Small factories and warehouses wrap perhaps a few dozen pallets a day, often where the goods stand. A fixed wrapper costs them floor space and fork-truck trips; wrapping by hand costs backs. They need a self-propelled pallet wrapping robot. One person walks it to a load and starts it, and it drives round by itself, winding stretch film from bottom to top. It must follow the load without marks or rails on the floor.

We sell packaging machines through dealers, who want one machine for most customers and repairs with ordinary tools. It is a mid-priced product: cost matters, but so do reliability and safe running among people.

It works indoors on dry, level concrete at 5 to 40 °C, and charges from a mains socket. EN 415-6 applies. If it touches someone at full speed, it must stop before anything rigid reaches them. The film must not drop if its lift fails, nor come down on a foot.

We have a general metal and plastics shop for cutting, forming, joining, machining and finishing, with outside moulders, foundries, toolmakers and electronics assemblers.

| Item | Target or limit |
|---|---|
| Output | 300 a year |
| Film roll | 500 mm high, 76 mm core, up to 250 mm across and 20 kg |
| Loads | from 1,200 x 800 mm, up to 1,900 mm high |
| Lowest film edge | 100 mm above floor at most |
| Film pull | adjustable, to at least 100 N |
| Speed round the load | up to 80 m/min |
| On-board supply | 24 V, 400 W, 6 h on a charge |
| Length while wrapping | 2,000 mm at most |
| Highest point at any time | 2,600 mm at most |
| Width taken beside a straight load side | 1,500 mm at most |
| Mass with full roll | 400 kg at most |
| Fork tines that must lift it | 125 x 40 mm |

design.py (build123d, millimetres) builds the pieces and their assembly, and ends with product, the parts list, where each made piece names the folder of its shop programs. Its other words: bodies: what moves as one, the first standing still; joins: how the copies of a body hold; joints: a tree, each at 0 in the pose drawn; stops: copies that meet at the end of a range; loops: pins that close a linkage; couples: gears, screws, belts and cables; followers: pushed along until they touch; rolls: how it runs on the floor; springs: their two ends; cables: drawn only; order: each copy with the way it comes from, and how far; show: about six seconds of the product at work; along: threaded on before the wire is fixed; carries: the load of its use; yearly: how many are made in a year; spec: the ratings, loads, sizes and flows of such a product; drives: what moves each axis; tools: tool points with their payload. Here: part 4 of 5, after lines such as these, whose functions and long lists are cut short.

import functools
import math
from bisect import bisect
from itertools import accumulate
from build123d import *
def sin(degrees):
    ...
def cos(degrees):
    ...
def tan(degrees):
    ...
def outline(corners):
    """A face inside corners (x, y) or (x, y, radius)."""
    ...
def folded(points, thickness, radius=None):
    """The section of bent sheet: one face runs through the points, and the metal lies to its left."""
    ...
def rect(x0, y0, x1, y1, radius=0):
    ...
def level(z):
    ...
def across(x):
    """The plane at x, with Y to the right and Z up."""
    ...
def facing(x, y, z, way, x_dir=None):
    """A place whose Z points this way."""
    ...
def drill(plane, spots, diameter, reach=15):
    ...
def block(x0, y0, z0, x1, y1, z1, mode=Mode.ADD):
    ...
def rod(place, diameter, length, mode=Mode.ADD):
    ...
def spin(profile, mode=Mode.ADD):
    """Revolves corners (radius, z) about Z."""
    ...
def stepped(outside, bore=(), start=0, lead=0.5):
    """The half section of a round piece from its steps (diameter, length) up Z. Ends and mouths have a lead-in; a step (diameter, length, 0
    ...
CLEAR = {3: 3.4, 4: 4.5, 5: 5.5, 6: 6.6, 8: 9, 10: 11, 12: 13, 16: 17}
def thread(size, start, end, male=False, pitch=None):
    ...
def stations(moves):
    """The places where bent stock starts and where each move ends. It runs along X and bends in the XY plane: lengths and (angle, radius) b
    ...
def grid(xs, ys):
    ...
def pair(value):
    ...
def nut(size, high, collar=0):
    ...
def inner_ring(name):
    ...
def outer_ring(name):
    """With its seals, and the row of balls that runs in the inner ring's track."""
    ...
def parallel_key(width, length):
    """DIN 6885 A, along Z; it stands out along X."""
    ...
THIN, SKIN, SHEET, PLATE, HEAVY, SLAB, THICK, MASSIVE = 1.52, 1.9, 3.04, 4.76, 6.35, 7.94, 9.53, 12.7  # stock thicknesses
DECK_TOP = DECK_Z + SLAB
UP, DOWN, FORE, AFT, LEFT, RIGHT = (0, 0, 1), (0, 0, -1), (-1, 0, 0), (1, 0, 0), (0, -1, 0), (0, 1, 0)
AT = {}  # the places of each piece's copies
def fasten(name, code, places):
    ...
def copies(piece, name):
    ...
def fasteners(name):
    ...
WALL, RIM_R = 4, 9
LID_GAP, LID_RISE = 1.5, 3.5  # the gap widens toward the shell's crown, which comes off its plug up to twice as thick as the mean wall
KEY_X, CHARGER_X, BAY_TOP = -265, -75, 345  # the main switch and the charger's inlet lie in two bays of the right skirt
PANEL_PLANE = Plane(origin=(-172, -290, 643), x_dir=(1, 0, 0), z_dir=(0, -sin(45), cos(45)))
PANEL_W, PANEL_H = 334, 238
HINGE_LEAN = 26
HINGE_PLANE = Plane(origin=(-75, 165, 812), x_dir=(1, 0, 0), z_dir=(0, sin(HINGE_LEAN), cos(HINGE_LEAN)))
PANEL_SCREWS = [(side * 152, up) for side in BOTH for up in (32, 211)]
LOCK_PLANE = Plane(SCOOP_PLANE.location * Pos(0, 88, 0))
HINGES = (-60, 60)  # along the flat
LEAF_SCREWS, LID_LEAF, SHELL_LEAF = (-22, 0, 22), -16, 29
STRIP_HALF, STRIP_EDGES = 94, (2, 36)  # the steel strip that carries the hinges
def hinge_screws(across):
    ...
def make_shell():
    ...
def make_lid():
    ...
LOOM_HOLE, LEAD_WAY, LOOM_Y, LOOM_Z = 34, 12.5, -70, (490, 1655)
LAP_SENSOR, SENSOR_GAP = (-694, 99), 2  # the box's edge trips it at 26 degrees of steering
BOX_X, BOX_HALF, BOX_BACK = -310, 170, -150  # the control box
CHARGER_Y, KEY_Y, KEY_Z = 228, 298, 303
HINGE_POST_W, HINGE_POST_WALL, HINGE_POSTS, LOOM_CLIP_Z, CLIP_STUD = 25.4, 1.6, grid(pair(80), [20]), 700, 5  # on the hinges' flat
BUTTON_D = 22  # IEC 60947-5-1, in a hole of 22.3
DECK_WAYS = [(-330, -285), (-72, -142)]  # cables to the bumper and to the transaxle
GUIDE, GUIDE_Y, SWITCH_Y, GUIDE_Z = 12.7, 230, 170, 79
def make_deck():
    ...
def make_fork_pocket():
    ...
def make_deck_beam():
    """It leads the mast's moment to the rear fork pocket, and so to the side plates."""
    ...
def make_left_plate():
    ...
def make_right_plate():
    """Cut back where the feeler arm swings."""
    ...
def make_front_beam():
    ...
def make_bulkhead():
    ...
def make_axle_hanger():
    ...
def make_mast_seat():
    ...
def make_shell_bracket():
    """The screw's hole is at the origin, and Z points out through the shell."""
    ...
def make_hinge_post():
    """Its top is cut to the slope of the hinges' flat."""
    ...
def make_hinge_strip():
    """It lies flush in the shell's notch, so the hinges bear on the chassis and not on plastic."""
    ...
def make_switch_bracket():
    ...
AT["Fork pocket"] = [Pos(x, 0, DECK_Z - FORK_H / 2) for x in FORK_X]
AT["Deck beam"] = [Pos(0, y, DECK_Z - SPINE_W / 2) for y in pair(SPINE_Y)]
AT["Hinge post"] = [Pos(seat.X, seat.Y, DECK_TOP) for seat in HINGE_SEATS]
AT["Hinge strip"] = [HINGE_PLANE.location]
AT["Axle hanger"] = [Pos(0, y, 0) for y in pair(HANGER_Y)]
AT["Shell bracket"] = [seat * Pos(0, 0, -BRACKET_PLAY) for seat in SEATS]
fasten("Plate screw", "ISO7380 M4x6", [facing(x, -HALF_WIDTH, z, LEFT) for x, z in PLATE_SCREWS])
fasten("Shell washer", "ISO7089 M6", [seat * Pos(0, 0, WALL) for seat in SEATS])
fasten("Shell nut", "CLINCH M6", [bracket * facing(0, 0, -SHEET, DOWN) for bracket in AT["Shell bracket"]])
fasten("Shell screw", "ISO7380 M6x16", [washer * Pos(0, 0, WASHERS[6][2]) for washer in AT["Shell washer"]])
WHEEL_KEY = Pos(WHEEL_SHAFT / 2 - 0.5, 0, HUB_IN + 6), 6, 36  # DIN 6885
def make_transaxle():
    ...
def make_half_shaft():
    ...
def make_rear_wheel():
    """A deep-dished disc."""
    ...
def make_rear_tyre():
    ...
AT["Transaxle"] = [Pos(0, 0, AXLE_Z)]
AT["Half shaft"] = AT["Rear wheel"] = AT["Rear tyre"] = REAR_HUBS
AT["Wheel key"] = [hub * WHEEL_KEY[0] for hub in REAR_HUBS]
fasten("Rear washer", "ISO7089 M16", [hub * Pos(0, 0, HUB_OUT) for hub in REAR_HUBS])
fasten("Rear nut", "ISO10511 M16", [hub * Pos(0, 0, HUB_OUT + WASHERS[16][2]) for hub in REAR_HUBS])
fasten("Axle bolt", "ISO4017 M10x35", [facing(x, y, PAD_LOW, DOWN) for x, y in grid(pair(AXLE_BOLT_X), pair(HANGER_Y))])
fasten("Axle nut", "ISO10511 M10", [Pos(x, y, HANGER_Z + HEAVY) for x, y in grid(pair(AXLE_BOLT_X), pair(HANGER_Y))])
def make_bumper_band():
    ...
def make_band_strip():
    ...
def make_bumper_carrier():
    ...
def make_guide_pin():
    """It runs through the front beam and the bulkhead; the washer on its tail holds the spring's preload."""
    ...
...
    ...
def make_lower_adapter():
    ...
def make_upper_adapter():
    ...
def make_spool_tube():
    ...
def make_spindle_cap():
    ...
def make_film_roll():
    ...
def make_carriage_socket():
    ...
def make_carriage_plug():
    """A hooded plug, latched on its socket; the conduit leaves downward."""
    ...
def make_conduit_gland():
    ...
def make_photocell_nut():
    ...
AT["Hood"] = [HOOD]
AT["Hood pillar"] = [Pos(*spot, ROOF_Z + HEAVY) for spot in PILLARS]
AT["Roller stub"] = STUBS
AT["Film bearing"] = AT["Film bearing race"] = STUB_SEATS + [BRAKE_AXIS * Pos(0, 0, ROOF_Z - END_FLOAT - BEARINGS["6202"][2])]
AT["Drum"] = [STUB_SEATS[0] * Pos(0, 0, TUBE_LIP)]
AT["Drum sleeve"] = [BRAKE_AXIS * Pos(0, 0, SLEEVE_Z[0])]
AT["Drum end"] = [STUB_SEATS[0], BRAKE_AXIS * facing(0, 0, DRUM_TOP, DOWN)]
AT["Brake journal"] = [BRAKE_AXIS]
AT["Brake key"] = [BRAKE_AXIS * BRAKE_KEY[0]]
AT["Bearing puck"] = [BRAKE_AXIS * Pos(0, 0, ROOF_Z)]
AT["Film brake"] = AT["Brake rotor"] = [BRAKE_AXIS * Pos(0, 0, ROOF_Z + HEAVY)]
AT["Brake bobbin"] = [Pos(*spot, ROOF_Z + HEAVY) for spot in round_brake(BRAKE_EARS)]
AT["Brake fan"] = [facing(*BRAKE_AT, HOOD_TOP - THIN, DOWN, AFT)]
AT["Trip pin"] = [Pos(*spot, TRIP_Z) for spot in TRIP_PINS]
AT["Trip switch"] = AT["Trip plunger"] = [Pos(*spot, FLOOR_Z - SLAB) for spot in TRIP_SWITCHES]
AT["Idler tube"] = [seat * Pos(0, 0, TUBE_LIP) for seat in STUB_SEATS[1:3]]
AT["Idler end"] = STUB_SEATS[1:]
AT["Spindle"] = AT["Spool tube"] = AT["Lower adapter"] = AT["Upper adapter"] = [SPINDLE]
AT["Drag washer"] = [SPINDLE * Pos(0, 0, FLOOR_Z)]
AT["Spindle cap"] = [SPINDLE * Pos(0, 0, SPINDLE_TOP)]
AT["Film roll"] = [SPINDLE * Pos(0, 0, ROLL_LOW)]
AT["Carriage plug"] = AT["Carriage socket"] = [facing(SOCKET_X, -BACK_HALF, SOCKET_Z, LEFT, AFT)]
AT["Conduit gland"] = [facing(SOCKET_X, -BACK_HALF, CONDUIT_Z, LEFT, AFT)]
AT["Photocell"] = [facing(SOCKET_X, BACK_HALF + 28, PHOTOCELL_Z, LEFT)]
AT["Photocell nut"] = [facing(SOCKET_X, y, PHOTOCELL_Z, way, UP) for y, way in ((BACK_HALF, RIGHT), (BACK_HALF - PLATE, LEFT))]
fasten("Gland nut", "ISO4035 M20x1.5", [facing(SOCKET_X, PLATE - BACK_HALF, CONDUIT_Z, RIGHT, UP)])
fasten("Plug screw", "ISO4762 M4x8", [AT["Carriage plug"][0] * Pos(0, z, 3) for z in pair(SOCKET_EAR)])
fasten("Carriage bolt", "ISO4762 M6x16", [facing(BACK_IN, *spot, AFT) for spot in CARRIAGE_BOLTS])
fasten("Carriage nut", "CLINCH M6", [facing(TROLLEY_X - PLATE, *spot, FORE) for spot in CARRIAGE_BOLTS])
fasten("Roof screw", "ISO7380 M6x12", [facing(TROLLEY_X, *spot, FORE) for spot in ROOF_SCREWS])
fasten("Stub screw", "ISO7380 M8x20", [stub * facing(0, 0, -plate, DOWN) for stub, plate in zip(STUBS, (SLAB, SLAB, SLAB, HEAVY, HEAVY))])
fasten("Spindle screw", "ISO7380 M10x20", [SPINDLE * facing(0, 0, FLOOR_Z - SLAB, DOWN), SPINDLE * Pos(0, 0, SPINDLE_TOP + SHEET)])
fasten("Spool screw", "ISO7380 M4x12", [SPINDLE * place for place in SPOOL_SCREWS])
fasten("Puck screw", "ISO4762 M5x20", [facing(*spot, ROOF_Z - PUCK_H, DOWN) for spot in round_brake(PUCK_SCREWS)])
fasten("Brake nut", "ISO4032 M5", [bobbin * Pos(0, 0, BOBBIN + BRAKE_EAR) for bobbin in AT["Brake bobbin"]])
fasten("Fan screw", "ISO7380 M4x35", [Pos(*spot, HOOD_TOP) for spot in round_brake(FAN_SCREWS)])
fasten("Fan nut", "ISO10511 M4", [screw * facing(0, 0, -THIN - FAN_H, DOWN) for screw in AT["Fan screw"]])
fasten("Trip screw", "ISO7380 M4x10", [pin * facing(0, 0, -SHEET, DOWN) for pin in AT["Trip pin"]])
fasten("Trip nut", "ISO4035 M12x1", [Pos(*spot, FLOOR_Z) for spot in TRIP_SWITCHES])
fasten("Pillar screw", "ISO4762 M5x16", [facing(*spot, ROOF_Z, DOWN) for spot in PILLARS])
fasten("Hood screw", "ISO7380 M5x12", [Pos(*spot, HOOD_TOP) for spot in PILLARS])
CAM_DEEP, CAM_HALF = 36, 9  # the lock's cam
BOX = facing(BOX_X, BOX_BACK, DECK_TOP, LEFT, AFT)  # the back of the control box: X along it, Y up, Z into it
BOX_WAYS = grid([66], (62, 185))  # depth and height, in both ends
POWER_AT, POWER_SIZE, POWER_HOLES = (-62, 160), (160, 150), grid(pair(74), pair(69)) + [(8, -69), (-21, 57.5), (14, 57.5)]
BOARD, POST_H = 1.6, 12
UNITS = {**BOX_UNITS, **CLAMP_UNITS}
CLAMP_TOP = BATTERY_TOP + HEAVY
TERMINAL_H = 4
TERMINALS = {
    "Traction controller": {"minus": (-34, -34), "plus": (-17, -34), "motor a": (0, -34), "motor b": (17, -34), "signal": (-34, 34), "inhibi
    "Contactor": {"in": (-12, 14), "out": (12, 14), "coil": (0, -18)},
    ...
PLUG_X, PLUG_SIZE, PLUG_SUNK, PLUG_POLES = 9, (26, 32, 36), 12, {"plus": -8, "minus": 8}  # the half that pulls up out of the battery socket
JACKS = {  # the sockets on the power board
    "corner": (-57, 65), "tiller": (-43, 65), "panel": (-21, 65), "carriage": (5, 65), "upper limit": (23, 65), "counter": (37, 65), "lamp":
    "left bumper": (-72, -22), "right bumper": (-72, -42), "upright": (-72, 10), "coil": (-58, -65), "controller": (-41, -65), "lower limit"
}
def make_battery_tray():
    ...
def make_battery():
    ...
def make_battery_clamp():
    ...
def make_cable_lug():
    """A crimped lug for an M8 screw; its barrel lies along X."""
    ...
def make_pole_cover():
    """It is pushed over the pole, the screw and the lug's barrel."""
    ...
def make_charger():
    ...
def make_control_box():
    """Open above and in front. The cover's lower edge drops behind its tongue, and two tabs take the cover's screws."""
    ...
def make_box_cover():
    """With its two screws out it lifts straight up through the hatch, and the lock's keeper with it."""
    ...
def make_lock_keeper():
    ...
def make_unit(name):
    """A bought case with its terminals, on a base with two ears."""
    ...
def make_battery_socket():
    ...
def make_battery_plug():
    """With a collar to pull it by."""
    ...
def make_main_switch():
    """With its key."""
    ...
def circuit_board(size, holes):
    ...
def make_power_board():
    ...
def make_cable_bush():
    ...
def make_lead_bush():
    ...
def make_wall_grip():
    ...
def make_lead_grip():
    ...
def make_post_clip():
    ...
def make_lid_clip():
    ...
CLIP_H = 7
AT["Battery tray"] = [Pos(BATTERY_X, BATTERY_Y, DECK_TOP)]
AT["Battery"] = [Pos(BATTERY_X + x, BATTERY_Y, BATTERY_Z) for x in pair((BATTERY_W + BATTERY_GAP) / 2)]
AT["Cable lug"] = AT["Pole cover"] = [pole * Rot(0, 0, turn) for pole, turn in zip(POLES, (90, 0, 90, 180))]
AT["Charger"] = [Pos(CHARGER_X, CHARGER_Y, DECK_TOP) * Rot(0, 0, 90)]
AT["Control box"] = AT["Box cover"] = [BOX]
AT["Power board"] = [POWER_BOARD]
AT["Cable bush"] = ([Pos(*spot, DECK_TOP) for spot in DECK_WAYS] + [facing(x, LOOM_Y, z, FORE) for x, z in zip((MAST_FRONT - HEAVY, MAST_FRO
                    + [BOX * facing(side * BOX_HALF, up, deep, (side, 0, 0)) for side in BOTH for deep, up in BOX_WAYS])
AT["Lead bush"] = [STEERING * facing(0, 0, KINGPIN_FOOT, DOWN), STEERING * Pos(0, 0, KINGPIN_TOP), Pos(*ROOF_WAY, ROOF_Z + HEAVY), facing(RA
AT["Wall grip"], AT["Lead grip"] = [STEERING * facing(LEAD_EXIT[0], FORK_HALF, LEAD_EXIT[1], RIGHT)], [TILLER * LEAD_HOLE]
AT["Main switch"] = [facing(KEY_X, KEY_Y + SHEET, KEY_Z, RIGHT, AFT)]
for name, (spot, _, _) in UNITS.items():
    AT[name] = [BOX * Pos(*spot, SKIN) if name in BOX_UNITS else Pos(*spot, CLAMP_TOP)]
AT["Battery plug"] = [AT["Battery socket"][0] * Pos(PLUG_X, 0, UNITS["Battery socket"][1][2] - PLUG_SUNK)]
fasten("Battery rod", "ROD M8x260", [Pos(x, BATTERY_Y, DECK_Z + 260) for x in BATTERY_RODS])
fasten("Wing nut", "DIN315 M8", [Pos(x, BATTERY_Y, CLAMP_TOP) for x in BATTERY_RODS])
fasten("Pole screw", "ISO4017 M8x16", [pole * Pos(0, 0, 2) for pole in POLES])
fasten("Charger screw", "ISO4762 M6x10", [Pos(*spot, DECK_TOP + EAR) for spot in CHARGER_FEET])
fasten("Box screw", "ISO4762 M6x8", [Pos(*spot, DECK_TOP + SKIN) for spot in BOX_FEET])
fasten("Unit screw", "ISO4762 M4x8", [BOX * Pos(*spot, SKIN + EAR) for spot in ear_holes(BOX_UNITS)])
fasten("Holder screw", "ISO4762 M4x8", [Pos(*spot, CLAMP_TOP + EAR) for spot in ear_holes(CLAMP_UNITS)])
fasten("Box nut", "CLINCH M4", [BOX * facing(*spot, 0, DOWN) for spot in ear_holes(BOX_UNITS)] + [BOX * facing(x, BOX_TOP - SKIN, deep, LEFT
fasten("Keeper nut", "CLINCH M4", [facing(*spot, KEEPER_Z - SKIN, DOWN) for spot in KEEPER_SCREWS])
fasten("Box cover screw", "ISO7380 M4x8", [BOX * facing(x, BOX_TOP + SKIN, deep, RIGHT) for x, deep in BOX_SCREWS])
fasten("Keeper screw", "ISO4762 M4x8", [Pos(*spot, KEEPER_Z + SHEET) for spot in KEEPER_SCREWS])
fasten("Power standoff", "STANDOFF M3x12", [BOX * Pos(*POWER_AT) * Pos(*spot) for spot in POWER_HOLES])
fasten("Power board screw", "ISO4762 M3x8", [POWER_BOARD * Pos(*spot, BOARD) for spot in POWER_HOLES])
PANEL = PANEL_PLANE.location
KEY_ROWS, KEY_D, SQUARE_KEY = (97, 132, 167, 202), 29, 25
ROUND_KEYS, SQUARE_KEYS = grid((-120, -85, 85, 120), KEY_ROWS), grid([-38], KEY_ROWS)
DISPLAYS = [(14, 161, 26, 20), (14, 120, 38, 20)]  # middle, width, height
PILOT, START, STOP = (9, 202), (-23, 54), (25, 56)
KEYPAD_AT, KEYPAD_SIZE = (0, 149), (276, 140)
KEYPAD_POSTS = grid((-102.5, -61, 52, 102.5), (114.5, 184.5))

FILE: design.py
KEYPAD_Z = THIN - POST_H - BOARD
FILM, KEY_PROUD, SWITCH_H, PANE_RIM = 0.3, 0.9, 12.5, 3  # each pillow stands 0.4 over its switch
FACE = THIN + FILM
LID_UNDER = LID_GAP + LID_RISE * cos(HINGE_LEAN)  # over the hinges' flat
LID_TOP, LID_SWING = LID_UNDER + WALL, 135
LEAF, KNUCKLE, HINGE_AXIS = 2.5, 4.5, (20, LID_TOP + 3.5)
KEYPAD_JACKS = {"loom": (0, 58), "start": (-23, -58), "stop": (25, -58)}  # the sockets under the keypad board


def key_shapes(grow):
    """The outline of every key."""
    half = SQUARE_KEY / 2 + grow
    return [Pos(*spot) * Face(Wire.make_circle(KEY_D / 2 + grow)) for spot in ROUND_KEYS] + [Pos(*spot) * rect(-half, -half, half, half, 5 + grow) for spot in SQUARE_KEYS]


def pane(display, grow=0):
    x, y, wide, high = display
    return rect(x - wide / 2 - grow, y - high / 2 - grow, x + wide / 2 + grow, y + high / 2 + grow, 1.5 + grow)


def make_panel():
    with BuildPart() as panel:
        extrude(rect(-PANEL_W / 2, 0, PANEL_W / 2, PANEL_H, 2), THIN)
        extrude([pane(display, PANE_RIM + 0.1) for display in DISPLAYS], THIN, mode=Mode.SUBTRACT)
        drill(level(0), ROUND_KEYS + SQUARE_KEYS, 14)
        drill(level(0), PANEL_SCREWS, CLEAR[4])
        drill(level(0), KEYPAD_POSTS, 4.2)
        drill(level(0), [START, STOP], BUTTON_D + 0.3)
        drill(level(0), [PILOT], 6)
    return panel.part


def overlay_form(high):
    """The film's underside (0) or its face (its thickness), with a pillow over each key."""
    with BuildPart() as form:
        extrude(level(-1) * rect(-PANEL_W / 2, 0, PANEL_W / 2, PANEL_H, 2), 1 + high)
        for shape in key_shapes((high - FILM) * tan(15)):
            extrude(level(high) * shape, KEY_PROUD, taper=60)
    return form.part


def make_overlay():
    """One embossed film, stuck on all over, seals the panel. Each pillow presses the stem of a switch, and the pilot shines through."""
    with BuildPart() as film:
        add(overlay_form(FILM))
        add(overlay_form(0), mode=Mode.SUBTRACT)
        extrude([pane(display) for display in DISPLAYS], FILM, mode=Mode.SUBTRACT)
        drill(level(0), PANEL_SCREWS, CLEAR[4])
        drill(level(0), [START, STOP], BUTTON_D + 0.3)
    return film.part


def display_window(display):
    with BuildPart() as window:
        extrude(pane(display, PANE_RIM), THIN)
    return window.part


def make_small_window():
    return display_window(DISPLAYS[0])


def make_large_window():
    return display_window(DISPLAYS[1])


KEYPAD_HOLES = [(x - KEYPAD_AT[0], y - KEYPAD_AT[1]) for x, y in KEYPAD_POSTS]


def make_keypad_board():
    return circuit_board(KEYPAD_SIZE, KEYPAD_HOLES)


def button_body(bezel, high):
    with BuildPart() as body:
        spin(stepped([(19, 24), (BUTTON_D, 14), (bezel, high)], start=-38, lead=1))
    return body.part


def make_start_body():
    return button_body(30, 10)


def make_start_cap():
    with BuildPart() as cap:
        spin([(0, 10), (11.5, 10), (11.5, 13, 2), (0, 13.5)])
    return cap.part


def make_stop_body():
    return button_body(44, 10)


def make_stop_cap():
    with BuildPart() as cap:
        spin([(0, 10), (11, 10), (11, 15), (20, 15), (20, 25, 5), (0, 27)])
    return cap.part


def make_lock():
    with BuildPart() as lock:
        spin(stepped([(16, CAM_DEEP - 1), (22, 4, 1.2)], [(11.2, CAM_DEEP + 3, 0)], 1 - CAM_DEEP))
    return lock.part


def make_lock_plug():
    """With its key way, and the screw that holds the cam."""
    with BuildPart() as plug:
        rod(Pos(0, 0, -CAM_DEEP), 11, CAM_DEEP + 4)
        block(-0.8, -4, -10, 0.8, 4, 4, Mode.SUBTRACT)
        rod(facing(0, 0, -CAM_DEEP, DOWN), 6, 6)
    return plug.part


def make_lock_cam():
    with BuildPart() as cam:
        extrude(level(-CAM_DEEP) * rect(-CAM_HALF, -40, CAM_HALF, CAM_HALF, 8), -2)
        drill(level(-CAM_DEEP), [(0, 0)], 6)
    return cam.part


def hinge_leaf(foot, edge, row, knuckles):
    """A leaf that lies at the height foot, from the pin out to edge."""
    y, z = HINGE_AXIS
    with BuildPart() as leaf:
        near = y + math.copysign(KNUCKLE + 0.5, edge)
        block(-30, near, foot, 30, edge, foot + LEAF)
        for start, end in knuckles:
            rod(facing(start, y, z, AFT), 2 * KNUCKLE, end - start)
            block(start, y, foot, end, near, z)
        drill(level(foot), grid(LEAF_SCREWS, [row]), CLEAR[4])
    return leaf.part


def make_shell_leaf():
    """The other leaf opens against its two lugs."""
    y, z = HINGE_AXIS
    below = z - LID_TOP - LEAF
    near, far = ((y - r * cos(LID_SWING) - below * sin(LID_SWING), z + r * sin(LID_SWING) - below * cos(LID_SWING)) for r in (8.5, 15))
    with BuildPart() as leaf:
        add(hinge_leaf(0, SHELL_LEAF + 6, SHELL_LEAF, [(-30, -14.2), (14.2, 30)]))
        rod(facing(-30, y, z, AFT), 4, 60)
        for x in pair(11):
            extrude(across(x) * outline([(near[0], LEAF), (SHELL_LEAF + 6, LEAF), (SHELL_LEAF + 6, far[1], 2), far, near]), 3, both=True)
    return leaf.part


def make_lid_leaf():
    with BuildPart() as leaf:
        add(hinge_leaf(LID_TOP, LID_LEAF - 8, LID_LEAF, [(-14, 14)]))
        rod(facing(-30, *HINGE_AXIS, AFT), 4, 60, Mode.SUBTRACT)
    return leaf.part


FRAME_PATH = [HINGE_PLANE.from_local_coords((0, y, LID_UNDER)) for y in (-4, -28)] + [PANEL_PLANE.from_local_coords((0, y, -WALL)) for y in (231, 200)]  # its upper face
FRAME_SPAN = Plane((0, FRAME_PATH[1].Y, FRAME_PATH[1].Z), AFT, Vector(AFT).cross(FRAME_PATH[1] - FRAME_PATH[2]))  # its flat middle; Y points to the hinges
FRAME_CLIP = HINGE_PLANE.origin.X, -28


def make_lid_frame():
    """A fork under the lid, from the hinges to the panel's upper screws. It takes the hinges' torque off the plastic."""
    front, rear = (HINGE_PLANE.origin.X + x for x in pair(STRIP_HALF - 2))
    left, right = (PANEL_PLANE.origin.X + x for x, _ in PANEL_SCREWS[1::2])
    far = FRAME_SPAN.to_local_coords(FRAME_PATH[2]).Y
    fork = [(front, 60), (front, -25, 30), (left - 11, far + 22, 20), (left - 11, far - 60), (left + 11, far - 60), (left + 11, far + 18, 10), (front + 45, -55, 25),
            (right - 16, -55, 25), (right - 11, far + 20, 20), (right - 11, far - 60), (right + 11, far - 60), (right + 11, far + 20, 20), (rear, -25, 30), (rear, 60)]
    with BuildPart() as frame:
        extrude(across(left - 11) * folded([(p.Y, p.Z) for p in FRAME_PATH], PLATE), rear - left + 11)
        extrude(FRAME_SPAN * outline(fork), 60, both=True, mode=Mode.INTERSECT)
        drill(HINGE_PLANE, hinge_screws(LID_LEAF), CLEAR[4], 8)
        drill(PANEL_PLANE.offset(-WALL), PANEL_SCREWS[1::2], CLEAR[4], 8)
        drill(FRAME_SPAN, [FRAME_CLIP], CLIP_STUD)
    return frame.part


HINGE = HINGE_PLANE.location
AT["Panel"] = AT["Small window"] = AT["Large window"] = [PANEL]
AT["Overlay"] = [PANEL * Pos(0, 0, THIN)]
AT["Keypad board"] = [PANEL * Pos(*KEYPAD_AT, KEYPAD_Z)]
AT["Start body"] = AT["Start cap"] = [PANEL * Pos(*START, FACE)]
AT["Stop body"] = AT["Stop cap"] = [PANEL * Pos(*STOP, FACE)]
AT["Button nut"] = [PANEL * facing(*spot, 0, DOWN) for spot in (START, STOP)] + [facing(KEY_X, KEY_Y, KEY_Z, LEFT, AFT)]
AT["Post clip"] = [AT["Hinge post"][0] * facing(0, -HINGE_POST_W / 2, LOOM_CLIP_Z - DECK_TOP, LEFT, UP)]
AT["Lid clip"] = [FRAME_SPAN.location * facing(*FRAME_CLIP, -PLATE, DOWN, LEFT)]
AT["Lock"] = AT["Lock plug"] = AT["Lock cam"] = [LOCK_PLANE.location]
AT["Shell leaf"] = AT["Lid leaf"] = [HINGE * Pos(x, 0) for x in HINGES]
fasten("Lock nut", "ISO4035 M16x1.5", [LOCK_PLANE.location * facing(0, 0, -WALL, DOWN)])
fasten("Panel screw", "ISO7380 M4x20", [PANEL * Pos(*spot, FACE) for spot in PANEL_SCREWS])
fasten("Panel nut", "ISO10511 M4", [PANEL * facing(*spot, -WALL - PLATE * (k % 2), DOWN) for k, spot in enumerate(PANEL_SCREWS)])
fasten("Keypad standoff", "STANDOFF M3x12", [PANEL * facing(*spot, THIN, DOWN) for spot in KEYPAD_POSTS])
fasten("Keypad screw", "ISO4762 M3x8", [PANEL * facing(*spot, KEYPAD_Z, DOWN) for spot in KEYPAD_POSTS])
fasten("Shell leaf screw", "ISO7380 M4x8", [HINGE * Pos(*spot, LEAF) for spot in hinge_screws(SHELL_LEAF)])
fasten("Lid leaf screw", "ISO7380 M4x20", [HINGE * Pos(*spot, LID_TOP + LEAF) for spot in hinge_screws(LID_LEAF)])
fasten("Lid leaf nut", "ISO10511 M4", [HINGE * facing(*spot, LID_UNDER - PLATE, DOWN) for spot in hinge_screws(LID_LEAF)])


def make_button_nut():
    return nut(BUTTON_D, 6)


for name in ("Shell", "Lid", "Deck", "Left plate", "Right plate", "Front beam", "Bulkhead", "Mast seat", "Bumper carrier", "Mast", "Mast pad", "Jack lug", "Mast cap", "Cap plate", "Mast foot", "Trolley", "Chain guard",
             "Lift cover", "Cover floor", "Cover roof", "Carriage back", "Carriage floor", "Carriage roof", "Battery clamp", "Lock keeper", "Switch bracket", "Trip plate", "Lid frame"):
    AT[name] = [Location()]

# ---------------------------------------------------------------- cables but for the carriage's conduit

def xyz(vector, digits=4):
    return [round(v, digits) for v in vector]


def on(body, *points):
    return [(body, Vector(point)) for point in points]


def within(place, *points):
    return [(place * Pos(*point)).position for point in points]


def cable(diameter, finish, *legs):
    """A cable through corners, each rounded to more than three diameters."""
    corners = [corner for leg in legs for corner in leg]
    ways = [(b[1] - a[1]).normalized() for a, b in zip(corners, corners[1:])]
    through = [(*corners[0], ways[0])]
    for (body, point), before, after in zip(corners[1:], ways, ways[1:]):
        back = 3.3 * diameter * tan(before.get_angle(after) / 2)
        through += [(body, point - before * back, before), (body, point + after * back, after)] if back > 2 else [(body, point, (before + after).normalized())]
    through.append((*corners[-1], ways[-1]))
    return {"d": diameter, "finish": finish, "through": [[body, xyz(point), xyz(way)] for body, point, way in through]}


def terminal(unit, name):
    (x, y), (_, _, deep), _ = UNITS[unit]
    return x + TERMINALS[unit][name][0], y + TERMINALS[unit][name][1], SKIN + deep + TERMINAL_H


def stud(unit, name, high):
    """Down from this height to a terminal on the battery clamp."""
    x, y, deep = terminal(unit, name)
    return on("chassis", (x, y, high), (x, y, CLAMP_TOP + deep - SKIN))


def pole(name, high):
    """Down from this height into the battery plug."""
    end = within(AT["Battery plug"][0], (0, PLUG_POLES[name], PLUG_SIZE[2]))[0]
    return on("chassis", (end.X, end.Y, high), end)


def from_lug(lug, high):
    end, corner = within(lug, (30, 0, 5), (55, 0, 5))
    return on("chassis", end, corner, (corner.X, corner.Y, high))


def jack(name):
    return POWER_AT[0] + JACKS[name][0], POWER_AT[1] + JACKS[name][1], POST_H + BOARD


def jumper(start, end, deep):
    """From terminal to terminal inside the control box."""
    return on("chassis", *within(BOX, start, (*start[:2], deep), (*end[:2], deep), end))


def leave(start, side, way, up, out, reach=30):
    """From a terminal out through an end of the control box; up and out are its place in the bush."""
    deep, high = BOX_WAYS[way][0] + out, BOX_WAYS[way][1] + up
    inside = [(side * (BOX_HALF - 34), high, deep)] * (abs(high - start[1]) > 1)
    return on("chassis", *within(BOX, start, (*start[:2], deep), *inside, (side * (BOX_HALF + reach), high, deep)))


def to_mast(name, up, out, x):
    """From the power board through the mast's seat, to the corner where it starts to climb."""
    y, z = LOOM_Y - out, LOOM_Z[0] + up
    return leave(jack(name), 1, 1, up, out, 55 + out) + on("chassis", (-70 + out, y, z), (x, y, z))


def to_cover(up, out, x, front):
    y, z = LOOM_Y - out, LOOM_Z[1] + up
    return on("chassis", (x, y, z), (front, y, z))


def below(way, x, y, z):
    """Down through the deck."""
    return on("chassis", *((DECK_WAYS[way][0] + x, DECK_WAYS[way][1] + y, height) for height in z))


RED, DARK, SHEATH = "#b01c1c plastic", "black rubber", "#6a6c70 plastic"
LUGS = [within(lug, (30, 0, 5))[0] for lug in AT["Cable lug"]]
TAIL_OF = lambda sensor: within(sensor, (0, 0, SENSOR_LONG + 18), (0, 0, SENSOR_LONG))
BOW = [stations([TILLER_MOVES[0], (angle, TILLER_MOVES[1][1])])[-1].position for angle in range(8, TILLER_MOVES[1][0] + 1, 10)]
LEAD_APART = 2.2  # two leads lie side by side in the kingpin
KINGPIN_LEADS = [(p.X, p.Y) for p in within(STEERING, (0, -LEAD_APART, 0), (0, LEAD_APART, 0))]
KEYPAD = AT["Keypad board"][0]
CHARGER, SWITCH = AT["Charger"][0], AT["Main switch"][0]
SLACK = on("chassis", (SLACK_X, -SLACK_R, SLACK_LOW), (SLACK_X, SLACK_R, SLACK_LOW))
POST_CLIP, LID_CLIP = (clip * Pos(0, 0, CLIP_H) for clip in AT["Post clip"] + AT["Lid clip"])
TRIP_TAILS = [within(switch, (0, 0, BARREL_THREAD + 6), (0, 0, BARREL_THREAD + 24)) for switch in AT["Trip switch"]]
SOCKET, PLUG_END, GLAND_END = AT["Carriage socket"][0], AT["Carriage plug"][0] * facing(0, -56, 22, LEFT), AT["Conduit gland"][0] * ELBOW * Pos(0, 0, 18)

# Rails
#   24 V battery, 110 Ah, 50 A at most: two batteries in series, the 50 A fuse beside the plus pole, then the battery socket. Pulling its plug cuts off everything, the charger too.
#   24 V drive, 45 A peak: contactor, traction controller; 10 mm2 leads.
#   24 V charge, 15 A: a 20 A fuse at the tap; 4 mm2 leads.
#   24 V lift, 13 A at most: from the contactor's output, in 10 mm2 to a 15 A fuse beside the others under the lid, then 2.5 mm2 leads. The board reads this rail, and so knows whether the contactor has opened.
#   24 V control, 2.2 A: a 3 A fuse at the tap, then the main switch; 0.75 mm2 leads. With the key off nothing draws current.
#   24 V safe, 1 A: through the stop button and both bumper switches in series, and a relay that holds itself, so it stays off until the start button is pressed.
#     It feeds the forward command and the lift's relays, and through the tiller's upright switch the contactor's coil and the traction brake.
#     The second contacts of the same four switches feed the traction controller's enable, and the board compares the two. A lowered tiller so stops the cart and ends the cycle.
#     With the tiller down, contactor, brake and enable are fed only while the rocker is held, for towing at a walk: ahead from the safe rail, astern from behind the stop button, so the cart can back off what it has met.
#   5 V, 0.2 A: a converter on the power board, for both microcontrollers.
# Loads and inputs
#   traction motor 250 W: traction controller, two leads through the deck; its speed comes from the power board's "controller" socket, and the charger's interlock inhibits it; without its enable it brakes the motor at 45 A
#   traction brake 0.6 A: "brake" cable from the power board, between the contactor coil's rail and the controller's brake output; the opening chain cuts it directly, and a 24 V clamp ends its current
#   lift motor 150 W, 8 A: two 30 A relays and a MOSFET on the power board, where a shunt, a comparator and a flip-flop end each pulse at 13 A; "lift" cable up the mast
#     its pulse sensor gives the height, "counter" cable; 0.3 s without a pulse is a stall, and the board switches the motor off
#   upper limit, lower limit: each feeds the coil of its relay, a cable each; the two switches of the trip plate lie in series with the lower one, and when they open the board raises the carriage again
#   film brake 0.5 A and its fan 0.2 A: a MOSFET on the power board and the control rail; "carriage" cable of six cores in the energy chain
#   lamp and beeper: the power board's driver; "lamp" cable up the mast's corner, and in a duct past the chain
#   corner counter, upright switch, tiller rocker: sockets of the power board, a cable each; the last two run through the kingpin, and the rocker's hangs in a loop beside the pivot between two strain reliefs
#   keys, displays, start and stop buttons: keypad board, "panel" loom, which hangs in a loop under the hinges between two clips
CABLES = [
    cable(6, RED, on("chassis", LUGS[1], LUGS[3])),
    cable(6, RED, from_lug(AT["Cable lug"][0], 545), stud("Fuse holder", "in", 545)),
    cable(6, RED, stud("Fuse holder", "out", 545)[::-1], stud("Battery socket", "plus", 545)),
    cable(6, DARK, from_lug(AT["Cable lug"][2], 535), on("chassis", (-365, 90, 535), (-439, 90, 535)), stud("Battery socket", "minus", 535)),
    cable(6, RED, leave(terminal("Contactor", "in"), -1, 0, -8, 0, 68), on("chassis", (-548, -245, 420), (-548, -245, 560)), pole("plus", 560)),
    cable(6, DARK, leave(terminal("Traction controller", "minus"), -1, 0, 4, 0, 54), on("chassis", (-534, -245, 420), (-534, -245, 575), (-460, 60, 575)), pole("minus", 575)),
    cable(6, RED, pole("plus", 555)[::-1], stud("Branch fuses", "in", 555)),
    cable(4.5, RED, on("chassis", *within(CHARGER, (-78, 20, 55), (-105, 20, 55), (-105, 20, 560 - DECK_TOP))), stud("Branch fuses", "charger", 560)),
    cable(4.5, DARK, on("chassis", *within(CHARGER, (-78, 35, 55), (-105, 35, 55), (-105, 35, 590 - DECK_TOP))), pole("minus", 590)),
    cable(3, RED, on("chassis", *within(SWITCH, (4, 0, -38), (4, 0, -62)), (KEY_X + 4, KEY_Y - 59, 545)), stud("Branch fuses", "key", 545)),
    cable(3, RED, leave(jack("control"), 1, 1, 0, 10, 16), on("chassis", (BOX_X + BOX_HALF + 16, -135, 440), (-135, -135, 310), (-185, -110, 290), (-185, KEY_Y - 75, 290)), on("chassis", *within(SWITCH, (-4, 0, -75), (-4, 0, -38)))),
    cable(4, SHEATH, leave(terminal("Traction controller", "inhibit"), 1, 0, -8, 5, 32), on("chassis", *within(CHARGER, (-130, 35, 38), (-78, 35, 38)))),
    cable(6, RED, jumper(terminal("Contactor", "out"), terminal("Traction controller", "plus"), 76)),
    cable(6, RED, leave(terminal("Contactor", "out"), -1, 1, 0, 10, 30), on("chassis", (-510, -226, 590), (-510, -60, 590)), stud("Lift fuse", "in", 590)),
    cable(3.5, RED, leave(jack("supply"), -1, 1, 7, 3, 20), on("chassis", (-500, -219, 603), (-500, -70, 603)), stud("Lift fuse", "out", 603)),
    cable(3.5, DARK, jumper(terminal("Traction controller", "minus"), jack("supply"), 56)),
    cable(4, SHEATH, jumper(jack("coil"), terminal("Contactor", "coil"), 90)),
    cable(4, SHEATH, jumper(jack("controller"), terminal("Traction controller", "signal"), 55)),
    cable(6, RED, leave(terminal("Traction controller", "motor a"), 1, 0, 8, 5, 60), below(1, -6, -7, (DECK_TOP + 70, 161))),
    cable(6, DARK, leave(terminal("Traction controller", "motor b"), 1, 0, 0, 8, 62), below(1, -8, 3, (DECK_TOP + 62, 163.5))),
    cable(4, SHEATH, leave(jack("brake"), 1, 0, 5, -5, 66), below(1, 0, 0, (DECK_TOP + 66, 149))),
    cable(4, SHEATH, leave(jack("lower limit"), 1, 0, -5, -6, 72), below(1, 6, 5, (DECK_TOP + 56, 198)), on("chassis", (-40, -40, 198), *TAIL_OF(AT["Lift sensor"][0]))),
    *(cable(4, SHEATH, leave(jack(f"{side} bumper"), -1, 0, up, out, 22), on("chassis", (-502, DECK_WAYS[0][1] + out, 300)), below(0, 0, out, (300, GUIDE_Z + 45)), on("chassis", *within(switch, (-25, 0, -60), (-25, 0, -26))))
      for side, up, out, switch in zip(("left", "right"), (0, -1), pair(8), AT["Bumper switch"])),
    cable(4, SHEATH, leave(jack("corner"), -1, 1, -6, -4), on("chassis", (-593, -150, 400), (-593, -70, 305), (-593, 70, 305), (*LAP_SENSOR, 305), TAIL_OF(AT["Corner sensor"][0])[1])),
    cable(4, SHEATH, leave(jack("upright"), -1, 1, 0, -8, 42), on("chassis", (-598, -165, 445), (*KINGPIN_LEADS[0], 440)),
          on("steering", *within(STEERING, (0, -LEAD_APART, LEAD_EXIT[1] - 8), (-90, -LEAD_APART, LEAD_EXIT[1] - 8), (-90, 0, UPRIGHT_Z)), *within(AT["Upright switch"][0], (0, 0, BARREL_THREAD + 6)))),
    cable(4, SHEATH, leave(jack("tiller"), -1, 1, 7, -4, 42), on("chassis", (-605, -170, 455), (*KINGPIN_LEADS[1], 450)),
          on("steering", *within(STEERING, (0, LEAD_APART, LEAD_EXIT[1]), (LEAD_EXIT[0], LEAD_APART, LEAD_EXIT[1]), (LEAD_EXIT[0], 100, LEAD_EXIT[1]), (-170, 105, 65))),
          on("tiller", *within(TILLER * LEAD_HOLE, (0, 0, 70), (0, 0, -TILLER_W / 2)), *within(TILLER, *BOW), *within(AT["Rocker"][0], (0, 0, -50), (0, 0, -28)))),
    cable(8, SHEATH, to_mast("lift", 6, 5, 126), to_cover(6, 5, 126, 40), on("chassis", (40, LOOM_Y + 2, DRIVE_Z - 222))),
    cable(4, SHEATH, to_mast("upper limit", 6, -6, 116), to_cover(6, -6, 116, 55), on("chassis", (20, 42, 1730), *TAIL_OF(AT["Lift sensor"][1]))),
    cable(4, SHEATH, to_mast("counter", 0, -10, 123), to_cover(0, -10, 123, 42), on("chassis", (42, -35, 1720), (42, -35, DRIVE_Z - 222))),
    cable(4, SHEATH, to_mast("lamp", 11, -2, 110), on("chassis", (110, -68, 1380), (LAMP_LEAD_X, DUCT_Y[0] - 16, 1440), (LAMP_LEAD_X, DUCT_Y[0] - 16, LAMP_Z), (LAMP_LEAD_X, -10, LAMP_Z))),
    cable(5.5, SHEATH, to_mast("carriage", -5, 6, 135), on("chassis", (135, -76, 1070), (150, -62, 1095), (150, *GUARD_WAY), (SLACK_X, *GUARD_WAY)), SLACK,
          on("lift", (SLACK_X, SLACK_R, ANCHOR_Z), (SOCKET_X + 2, SLACK_R, ANCHOR_Z + 10), (SOCKET_X, -55, CONDUIT_Z), (SOCKET_X, 15 - BACK_HALF, CONDUIT_Z))),
    cable(SLACK_D, "black plastic", on("chassis", (SLACK_X, -SLACK_R, SLACK_Z)), SLACK, on("lift", (SLACK_X, SLACK_R, SLACK_Z))),
    cable(12, DARK, on("lift", *within(GLAND_END, (0, 0, 0), (0, 0, 58)), *within(PLUG_END, (0, 0, 26), (0, 0, 0)))),
    cable(4, SHEATH, on("lift", *within(SOCKET, (0, -3, 0), (0, -3, -50)), *TAIL_OF(AT["Photocell"][0]))),
    cable(4, SHEATH, on("lift", *within(SOCKET, (0, 3, 0), (0, 3, -35)), (ROOF_WAY[0] + 2.2, ROOF_WAY[1], 1470), (ROOF_WAY[0] + 2.2, ROOF_WAY[1], 1582), (345, BRAKE_AT[1], 1582), (BRAKE_AT[0] - BRAKE_D / 2, BRAKE_AT[1], 1582))),
    cable(4, SHEATH, on("lift", *within(SOCKET, (4, 2, 0), (4, 2, -28)), (ROOF_WAY[0] - 2.2, ROOF_WAY[1], 1462), (ROOF_WAY[0] - 2.2, ROOF_WAY[1], 1618), (BRAKE_AT[0] - FAN_W / 2, ROOF_WAY[1], 1618))),
    cable(3, SHEATH, on("lift", *within(SOCKET, (-4, 0, 0), (-4, 0, -16)), (258, -84, 1030), *TRIP_TAILS[0][::-1])),
    cable(3, SHEATH, on("lift", *within(SOCKET, (0, 0, 0), (0, 0, -14)), (SOCKET_X + 16, -86, 1300), (SOCKET_X + 16, -86, FLOOR_Z + 2), (400, -20, FLOOR_Z + 2), (495, 0, FLOOR_Z + 2), (495, 0, TRIP_TAILS[1][1].Z), *TRIP_TAILS[1][::-1])),
    cable(6, SHEATH, leave(jack("panel"), 1, 1, -8, -5, 28), on("chassis", (-105, -190, 560), (-125, -20, 625), *within(POST_CLIP, (-70, 0, 0), (60, 0, 0)), (-112, 150, 760), (-112, 150, 670)),
          on("lid", (FRAME_CLIP[0], 140, 670), *within(LID_CLIP, (-28, 0, 0), (60, 0, 0)), *within(KEYPAD, (*KEYPAD_JACKS["loom"], -45), (*KEYPAD_JACKS["loom"], 0)))),
    *(cable(4, SHEATH, on("lid", *within(KEYPAD, (*KEYPAD_JACKS[name], 0), (*KEYPAD_JACKS[name], -40)), *within(PANEL, (*spot, KEYPAD_Z - 40), (*spot, FACE - 38)))) for name, spot in (("start", START), ("stop", STOP))),
]


if __name__ == "__main__":
    assembly = Compound(children=[
        *copies(make_shell(), "Shell"),  # Shell
        *copies(make_lid(), "Lid"),  # Lid
        *copies(make_deck(), "Deck"),  # Deck
        *copies(make_fork_pocket(), "Fork pocket"),  # Fork pocket
        *copies(make_deck_beam(), "Deck beam"),  # Deck beam
        *copies(make_left_plate(), "Left plate"),  # Left plate
        *copies(make_right_plate(), "Right plate"),  # Right plate
        *copies(make_front_beam(), "Front beam"),  # Front beam
        *copies(make_bulkhead(), "Bulkhead"),  # Bulkhead
        *copies(make_axle_hanger(), "Axle hanger"),  # Axle hanger
        *copies(make_mast_seat(), "Mast seat"),  # Mast seat
        *copies(make_shell_bracket(), "Shell bracket"),  # Shell bracket
        *copies(make_hinge_post(), "Hinge post"),  # Hinge post
        *copies(make_switch_bracket(), "Switch bracket"),  # Switch bracket
        *copies(make_battery_tray(), "Battery tray"),  # Battery tray
        *copies(make_spring_post(), "Spring post"),  # Spring post
        *copies(make_stop_post(), "Stop post"),  # Stop post
        *copies(make_box_top(), "Box top"),  # Box top
        *copies(make_box_left(), "Box left"),  # Box left
        *copies(make_box_right(), "Box right"),  # Box right
        *copies(make_box_front(), "Box front"),  # Box front
        *copies(make_box_back(), "Box back"),  # Box back
        *copies(make_stop_bar(), "Stop bar"),  # Stop bar
        *copies(make_tiller_lug(), "Tiller lug"),  # Tiller lug
        *copies(make_strut_lug(), "Strut lug"),  # Strut lug
        *copies(make_kingpin_plate(), "Kingpin plate"),  # Kingpin plate
        *copies(make_tail_pin(), "Tail pin"),  # Tail pin
        *copies(make_rest_pad(), "Rest pad"),  # Rest pad
        *copies(make_grip_box(), "Grip box"),  # Grip box
        *copies(make_grip_front(), "Grip front"),  # Grip front
        *copies(make_grip_end(), "Grip end"),  # Grip end
        *copies(make_grip_loop(), "Grip loop"),  # Grip loop
        *copies(make_mast(), "Mast"),  # Mast
        *copies(make_rail(), "Rail"),  # Rail
        *copies(make_mast_pad(), "Mast pad"),  # Mast pad
        *copies(make_jack_lug(), "Jack lug"),  # Jack lug
        *copies(make_cable_saddle(), "Cable saddle"),  # Cable saddle
        *copies(make_lamp_duct(), "Lamp duct"),  # Lamp duct
        *copies(make_mast_cap(), "Mast cap"),  # Mast cap
        *copies(make_cap_plate(), "Cap plate"),  # Cap plate
        *copies(make_cap_lug(), "Cap lug"),  # Cap lug
        *copies(make_mast_foot(), "Mast foot"),  # Mast foot
        *copies(make_chain_guard(), "Chain guard"),  # Chain guard
        *copies(make_guard_hatch(), "Guard hatch"),  # Guard hatch
        *copies(make_catch_ladder(), "Catch ladder"),  # Catch ladder
        *copies(make_guard_post(), "Guard post"),  # Guard post
        *copies(make_control_box(), "Control box"),  # Control box
        *copies(make_box_cover(), "Box cover"),  # Box cover
        *copies(make_tiller(), "Tiller"),  # Tiller
        *copies(make_arm_bracket(), "Arm bracket"),  # Arm bracket
        *copies(make_feeler_arm(), "Feeler arm"),  # Feeler arm
        *copies(make_lift_cover(), "Lift cover"),  # Lift cover
        *copies(make_cover_floor(), "Cover floor"),  # Cover floor
        *copies(make_cover_roof(), "Cover roof"),  # Cover roof
        *copies(make_bumper_carrier(), "Bumper carrier"),  # Bumper carrier
        *copies(make_carriage_back(), "Carriage back"),  # Carriage back

        *copies(make_carriage_floor(), "Carriage floor"),  # Carriage floor
        *copies(make_carriage_roof(), "Carriage roof"),  # Carriage roof
        *copies(make_hood(), "Hood"),  # Hood
        *copies(make_trip_plate(), "Trip plate"),  # Trip plate
        *copies(make_trip_pin(), "Trip pin"),  # Trip pin
        *copies(make_steering_lever(), "Steering lever"),  # Steering lever
        *copies(make_lever_pin(), "Lever pin"),  # Lever pin
        *copies(make_trolley(), "Trolley"),  # Trolley
        *copies(make_trolley_gusset(), "Trolley gusset"),  # Trolley gusset
        *copies(make_catch_lug(), "Catch lug"),  # Catch lug
        *copies(make_catch_pawl(), "Catch pawl"),  # Catch pawl
        *copies(make_catch_pin(), "Catch pin"),  # Catch pin
        *copies(make_catch_spring(), "Catch spring"),  # Catch spring
        *copies(make_chain_clamp(), "Chain clamp"),  # Chain clamp
        *copies(make_clamp_spacer(), "Clamp spacer"),  # Clamp spacer
        *copies(make_battery_clamp(), "Battery clamp"),  # Battery clamp
        *copies(make_drum(), "Drum"),  # Drum
        *copies(make_drum_end(), "Drum end"),  # Drum end
        *copies(make_brake_journal(), "Brake journal"),  # Brake journal
        *copies(make_spindle_cap(), "Spindle cap"),  # Spindle cap
        *copies(make_lock_keeper(), "Lock keeper"),  # Lock keeper
        *copies(make_hinge_strip(), "Hinge strip"),  # Hinge strip
        *copies(make_lid_frame(), "Lid frame"),  # Lid frame
        *copies(make_hub_spacer(), "Hub spacer"),  # Hub spacer
        *copies(make_head_spacer(), "Head spacer"),  # Head spacer
        *copies(make_lever_spacer(), "Lever spacer"),  # Lever spacer
        *copies(make_feeler_spacer(), "Feeler spacer"),  # Feeler spacer
        *copies(make_pivot_pin(), "Pivot pin"),  # Pivot pin
        *copies(make_lug_pin(), "Lug pin"),  # Lug pin
        *copies(make_idler_spacer(), "Idler spacer"),  # Idler spacer
        *copies(make_hood_pillar(), "Hood pillar"),  # Hood pillar
        *copies(make_roller_stub(), "Roller stub"),  # Roller stub
        *copies(make_steering_head(), "Steering head"),  # Steering head
        *copies(make_post_collar(), "Post collar"),  # Post collar
        *copies(make_arm_plug(), "Arm plug"),  # Arm plug
        *copies(make_bearing_puck(), "Bearing puck"),  # Bearing puck
        *copies(make_idler_tube(), "Idler tube"),  # Idler tube
        *copies(make_idler_end(), "Idler end"),  # Idler end
        *copies(make_spool_tube(), "Spool tube"),  # Spool tube
        *copies(make_lower_adapter(), "Lower adapter"),  # Lower adapter
        *copies(make_upper_adapter(), "Upper adapter"),  # Upper adapter
        *copies(make_small_window(), "Small window"),  # Small window
        *copies(make_large_window(), "Large window"),  # Large window
        *copies(make_power_board(), "Power board"),  # Power board
        *copies(make_keypad_board(), "Keypad board"),  # Keypad board
        *copies(make_bumper_spring(), "Bumper spring"),  # Bumper spring
        *copies(make_steering_spring(), "Steering spring"),  # Steering spring
        *copies(make_band_strip(), "Band strip"),  # Band strip
        *copies(make_bumper_band(), "Bumper band"),  # Bumper band
        *copies(make_guide_bush(), "Guide bush"),  # Guide bush
        *copies(make_pivot_bush(), "Pivot bush"),  # Pivot bush
        *copies(make_stub_axle(), "Stub axle"),  # Stub axle
        *copies(make_kingpin(), "Kingpin"),  # Kingpin
        *copies(make_roller_pin(), "Roller pin"),  # Roller pin
        *copies(make_feeler_post(), "Feeler post"),  # Feeler post
        *copies(make_spindle(), "Spindle"),  # Spindle
        *copies(make_guide_pin(), "Guide pin"),  # Guide pin
        *copies(make_guide_roller(), "Guide roller"),  # Guide roller
        *copies(make_side_pad(), "Side pad"),  # Side pad
        *copies(make_stop_buffer(), "Stop buffer"),  # Stop buffer
        *copies(make_drum_sleeve(), "Drum sleeve"),  # Drum sleeve
        *copies(make_drag_washer(), "Drag washer"),  # Drag washer
        *copies(make_panel(), "Panel"),  # Panel
        *copies(make_overlay(), "Overlay"),  # Overlay
        *copies(make_transaxle(), "Transaxle"),  # Transaxle
        *copies(make_half_shaft(), "Half shaft"),  # Half shaft
        *copies(make_rear_wheel(), "Rear wheel"),  # Rear wheel
        *copies(make_rear_tyre(), "Rear tyre"),  # Rear tyre
        *copies(make_front_wheel(), "Front wheel"),  # Front wheel
        *copies(make_front_tyre(), "Front tyre"),  # Front tyre
        *copies(make_feeler_wheel(), "Feeler wheel"),  # Feeler wheel
        *copies(make_feeler_tyre(), "Feeler tyre"),  # Feeler tyre
        *copies(parallel_key(*WHEEL_KEY[1:]), "Wheel key"),  # Wheel key
        *copies(parallel_key(*SPROCKET_KEY[1:]), "Sprocket key"),  # Sprocket key
        *copies(parallel_key(*BRAKE_KEY[1:]), "Brake key"),  # Brake key
        *copies(inner_ring("6204"), "Hub bearing"),  # Hub bearing
        *copies(outer_ring("6204"), "Hub bearing race"),  # Hub bearing race
        *copies(inner_ring("6205"), "Head bearing"),  # Head bearing
        *copies(outer_ring("6205"), "Head bearing race"),  # Head bearing race
        *copies(inner_ring("6202"), "Roller bearing"),  # Roller bearing
        *copies(outer_ring("6202"), "Roller bearing race"),  # Roller bearing race
        *copies(inner_ring("6202"), "Film bearing"),  # Film bearing
        *copies(outer_ring("6202"), "Film bearing race"),  # Film bearing race
        *copies(inner_ring("6005"), "Feeler bearing"),  # Feeler bearing
        *copies(outer_ring("6005"), "Feeler bearing race"),  # Feeler bearing race
        *copies(make_bumper_switch(), "Bumper switch"),  # Bumper switch
        *copies(make_switch_plunger(), "Switch plunger"),  # Switch plunger
        *copies(plunger_switch(), "Trip switch"),  # Trip switch
        *copies(make_trip_plunger(), "Trip plunger"),  # Trip plunger
        *copies(plunger_switch(), "Upright switch"),  # Upright switch
        *copies(make_upright_plunger(), "Upright plunger"),  # Upright plunger
        *copies(make_arm_cap(), "Arm cap"),  # Arm cap
        *copies(make_sensor(), "Corner sensor"),  # Corner sensor
        *copies(make_sensor(), "Lift sensor"),  # Lift sensor
        *copies(make_sensor(18), "Photocell"),  # Photocell
        *copies(make_photocell_nut(), "Photocell nut"),  # Photocell nut
        *copies(make_guide_washer(), "Guide washer"),  # Guide washer
        *copies(make_rocker(), "Rocker"),  # Rocker
        *copies(make_gas_spring(), "Gas spring"),  # Gas spring
        *copies(make_gas_spring_rod(), "Gas spring rod"),  # Gas spring rod
        *copies(make_lift_buffer(), "Lift buffer"),  # Lift buffer
        *copies(make_tip_glide(), "Tip glide"),  # Tip glide
        *copies(make_slack_bracket(), "Slack bracket"),  # Slack bracket
        *copies(make_lifting_eye(), "Lifting eye"),  # Lifting eye
        *copies(make_lamp_base(), "Lamp base"),  # Lamp base
        *copies(make_lamp_lens(), "Lamp lens"),  # Lamp lens
        *copies(make_lamp_nut(), "Lamp nut"),  # Lamp nut
        *copies(make_lift_gearmotor(), "Lift gearmotor"),  # Lift gearmotor
        *copies(make_lift_shaft(), "Lift shaft"),  # Lift shaft
        *copies(make_drive_sprocket(), "Drive sprocket"),  # Drive sprocket
        *copies(make_shaft_washer(), "Shaft washer"),  # Shaft washer
        *copies(make_idler_sprocket(), "Idler sprocket"),  # Idler sprocket
        *copies(make_idler_hub(), "Idler hub"),  # Idler hub
        *copies(make_chain(), "Chain"),  # Chain
        *copies(make_film_brake(), "Film brake"),  # Film brake
        *copies(make_brake_rotor(), "Brake rotor"),  # Brake rotor
        *copies(make_brake_bobbin(), "Brake bobbin"),  # Brake bobbin
        *copies(make_brake_fan(), "Brake fan"),  # Brake fan
        *copies(make_film_roll(), "Film roll"),  # Film roll
        *copies(make_carriage_socket(), "Carriage socket"),  # Carriage socket
        *copies(make_carriage_plug(), "Carriage plug"),  # Carriage plug
        *copies(make_conduit_gland(), "Conduit gland"),  # Conduit gland
        *copies(make_battery(), "Battery"),  # Battery
        *copies(make_cable_lug(), "Cable lug"),  # Cable lug
        *copies(make_pole_cover(), "Pole cover"),  # Pole cover
        *copies(make_charger(), "Charger"),  # Charger
        *copies(make_unit("Traction controller"), "Traction controller"),  # Traction controller
        *copies(make_unit("Contactor"), "Contactor"),  # Contactor
        *copies(make_unit("Fuse holder"), "Fuse holder"),  # Fuse holder
        *copies(make_unit("Lift fuse"), "Lift fuse"),  # Lift fuse
        *copies(make_unit("Branch fuses"), "Branch fuses"),  # Branch fuses
        *copies(make_battery_socket(), "Battery socket"),  # Battery socket
        *copies(make_battery_plug(), "Battery plug"),  # Battery plug
        *copies(make_main_switch(), "Main switch"),  # Main switch
        *copies(make_cable_bush(), "Cable bush"),  # Cable bush
        *copies(make_lead_bush(), "Lead bush"),  # Lead bush
        *copies(make_lead_grip(), "Lead grip"),  # Lead grip
        *copies(make_wall_grip(), "Wall grip"),  # Wall grip
        *copies(make_post_clip(), "Post clip"),  # Post clip
        *copies(make_lid_clip(), "Lid clip"),  # Lid clip
        *copies(make_start_body(), "Start body"),  # Start body
        *copies(make_start_cap(), "Start cap"),  # Start cap
        *copies(make_stop_body(), "Stop body"),  # Stop body
        *copies(make_stop_cap(), "Stop cap"),  # Stop cap
        *copies(make_button_nut(), "Button nut"),  # Button nut
        *copies(make_lock(), "Lock"),  # Lock
        *copies(make_lock_plug(), "Lock plug"),  # Lock plug
        *copies(make_lock_cam(), "Lock cam"),  # Lock cam
        *copies(make_shell_leaf(), "Shell leaf"),  # Shell leaf
        *copies(make_lid_leaf(), "Lid leaf"),  # Lid leaf
        *fasteners("Plate screw"),  # Plate screw
        *fasteners("Shell washer"),  # Shell washer
        *fasteners("Shell nut"),  # Shell nut
        *fasteners("Shell screw"),  # Shell screw
        *fasteners("Rear washer"),  # Rear washer
        *fasteners("Rear nut"),  # Rear nut
        *fasteners("Axle bolt"),  # Axle bolt
        *fasteners("Axle nut"),  # Axle nut
        *fasteners("Band screw"),  # Band screw
        *fasteners("Bush nut"),  # Bush nut
        *fasteners("Carrier screw"),  # Carrier screw
        *fasteners("Guide screw"),  # Guide screw
        *fasteners("Switch nut"),  # Switch nut
        *fasteners("Corner sensor nut"),  # Corner sensor nut
        *fasteners("Front washer"),  # Front washer
        *fasteners("Front nut"),  # Front nut
        *fasteners("Head screw"),  # Head screw
        *fasteners("Kingpin nut"),  # Kingpin nut
        *fasteners("Pivot clip"),  # Pivot clip
        *fasteners("Strut clip"),  # Strut clip
        *fasteners("Rest bolt"),  # Rest bolt
        *fasteners("Rest nut"),  # Rest nut
        *fasteners("Upright nut"),  # Upright nut
        *fasteners("Collar screw"),  # Collar screw
        *fasteners("Post screw"),  # Post screw
        *fasteners("Arm dowel"),  # Arm dowel
        *fasteners("Arm bolt"),  # Arm bolt
        *fasteners("Mast washer"),  # Mast washer
        *fasteners("Mast bolt"),  # Mast bolt
        *fasteners("Foot screw"),  # Foot screw
        *fasteners("Foot nut"),  # Foot nut
        *fasteners("Guard screw"),  # Guard screw
        *fasteners("Eye nut"),  # Eye nut
        *fasteners("Cap screw"),  # Cap screw
        *fasteners("Gearbox screw"),  # Gearbox screw
        *fasteners("Sprocket screw"),  # Sprocket screw
        *fasteners("Shaft screw"),  # Shaft screw
        *fasteners("Idler bolt"),  # Idler bolt
        *fasteners("Idler washer"),  # Idler washer
        *fasteners("Idler nut"),  # Idler nut
        *fasteners("Jack screw"),  # Jack screw
        *fasteners("Lift sensor nut"),  # Lift sensor nut
        *fasteners("Roller nut"),  # Roller nut
        *fasteners("Anchor screw"),  # Anchor screw
        *fasteners("Catch clip"),  # Catch clip
        *fasteners("Catch screw"),  # Catch screw
        *fasteners("Slack screw"),  # Slack screw
        *fasteners("Cover screw"),  # Cover screw
        *fasteners("Cover nut"),  # Cover nut
        *fasteners("Gland nut"),  # Gland nut
        *fasteners("Plug screw"),  # Plug screw
        *fasteners("Carriage bolt"),  # Carriage bolt
        *fasteners("Carriage nut"),  # Carriage nut
        *fasteners("Roof screw"),  # Roof screw
        *fasteners("Stub screw"),  # Stub screw
        *fasteners("Spindle screw"),  # Spindle screw
        *fasteners("Spool screw"),  # Spool screw
        *fasteners("Puck screw"),  # Puck screw
        *fasteners("Brake nut"),  # Brake nut
        *fasteners("Fan screw"),  # Fan screw
        *fasteners("Fan nut"),  # Fan nut
        *fasteners("Trip screw"),  # Trip screw
        *fasteners("Trip nut"),  # Trip nut
        *fasteners("Pillar screw"),  # Pillar screw
        *fasteners("Hood screw"),  # Hood screw
        *fasteners("Battery rod"),  # Battery rod
        *fasteners("Wing nut"),  # Wing nut
        *fasteners("Pole screw"),  # Pole screw
        *fasteners("Charger screw"),  # Charger screw
        *fasteners("Box screw"),  # Box screw
        *fasteners("Unit screw"),  # Unit screw
        *fasteners("Holder screw"),  # Holder screw
        *fasteners("Box nut"),  # Box nut
        *fasteners("Keeper nut"),  # Keeper nut
        *fasteners("Box cover screw"),  # Box cover screw
        *fasteners("Keeper screw"),  # Keeper screw
        *fasteners("Power standoff"),  # Power standoff
        *fasteners("Power board screw"),  # Power board screw
        *fasteners("Lock nut"),  # Lock nut
        *fasteners("Panel screw"),  # Panel screw
        *fasteners("Panel nut"),  # Panel nut
        *fasteners("Keypad standoff"),  # Keypad standoff
        *fasteners("Keypad screw"),  # Keypad screw
        *fasteners("Shell leaf screw"),  # Shell leaf screw
        *fasteners("Lid leaf screw"),  # Lid leaf screw
        *fasteners("Lid leaf nut"),  # Lid leaf nut
    ])


# ---------------------------------------------------------------- the product

def each(*names):
    """Every copy of these pieces; a name with a number is that one copy."""
    return [copy for name in names for copy in ([name] if "-" in name else [f"{name}-{k + 1}" for k in range(len(AT[name]))])]


def numbered(names, *numbers):
    return [f"{name}-{k}" for name in names for k in numbers]


def made(name, material, finish, **more):
    return {name: {"folder": name.lower().replace(" ", "_"), "material": material, "finish": finish, **more}}


def several(material, finish, *names):
    return {key: piece for name in names for key, piece in made(name, material, finish).items()}


def bought(what, material, finish, grams, *threads, **more):
    return {"bought": what, "material": material, "finish": finish, "grams": grams, **({"threads": list(threads)} if threads else {}), **more}


def on_axis(size, start, end, male=True, pitch=None):
    return thread(size, (0, 0, start), (0, 0, end), male, pitch)


def hinge(name, on, place, **more):
    """A joint that turns about the Z of a place; the body that it moves has its name."""
    return {"name": name, "type": "hinge", "on": on, "moves": name, "at": xyz(place.position), "axis": xyz(Plane(place).z_dir, 12), **more}


def slide(name, on, place, **more):
    return {**hinge(name, on, place, **more), "type": "slide"}


def joined(how, first, second):
    """Copy to copy, or every copy to the one."""
    first, second = each(*first.split(", ")), each(*second.split(", "))
    return [[a, b, how] for a, b in zip(first, second * len(first) if len(second) == 1 else second)]


def put(names, way, travel, **more):
    return [{"put": [names] if names[0] == "@" else each(*names.split(", ")), "from": xyz(way), "travel": travel, **more}]


def thread_in(names, *moves):
    """Straight moves, each a way and a length, from the place outward."""
    return [{"put": [names] if names[0] == "@" else each(*names.split(", ")), "path": [xyz(Vector(way) * length) for way, length in moves]}]


def axial(names, travel, way=UP):
    """Each copy comes along its own axis; several names go in together, as the parts of a unit."""
    steps = {}
    for copies_ in zip(*(each(name) for name in names.split(", "))):
        name, number = copies_[0].split("-")
        place = AT[name][int(number) - 1]
        steps.setdefault(tuple(xyz((place * Pos(*way)).position - place.position)), []).extend(copies_)
    return [{"put": copies_, "from": list(out), "travel": travel} for out, copies_ in steps.items()]


def first(names):
    return [{"put": each(*names.split(", "))}]


def group(name, *steps):
    return [{"group": name, "steps": [step for part in steps for step in part]}]


STEEL, TURNING, ALUMINIUM, ACETAL = "mild steel S235", "free-cutting steel 11SMnPb30", "aluminium 6061-T6", "acetal (POM)"
GREY, BLACK, ZINC, RUBBER = "#c9cacc paint", "#1c1c1e paint", "zinc steel", "black rubber"
TRANSAXLE = "DC gear motor 24 V 250 W as a transaxle, 27:1, with differential and 5 N m spring-applied brake"
GEARMOTOR = "DC worm gear motor 24 V 150 W, size 40, 80:1, self-locking, with Hall pulse sensor"

REAR_WHEEL, FRONT_WHEEL, FEELER_WHEEL = "drive wheel 250 x 70, solid rubber, keyed bore 20", "wheel 190 x 50, solid rubber on aluminium", "wheel 290 x 90, foam-filled knobbed tyre"
LIMIT_SWITCH, GAS_SPRING, IDLER_UNIT = "plunger limit switch M12, sprung, 2 NC, positive opening, 24 V 5 A", "gas spring 8/19, 600 N, stroke 100, with eyes", "idler sprocket 08B-1 z16 with ball bearing"
FILM_BRAKE, LAMP, CAM_LOCK, TORQUE_HINGE = "electromagnetic disc tension brake 24 V 12 W, 5 N m, finned, 200 W of slip in a fan's air, any position", "flashing LED lamp 24 V 2 W", "cam lock 16 mm, quarter turn", "torque hinge 60 mm, 7 N m, opening 135 degrees"
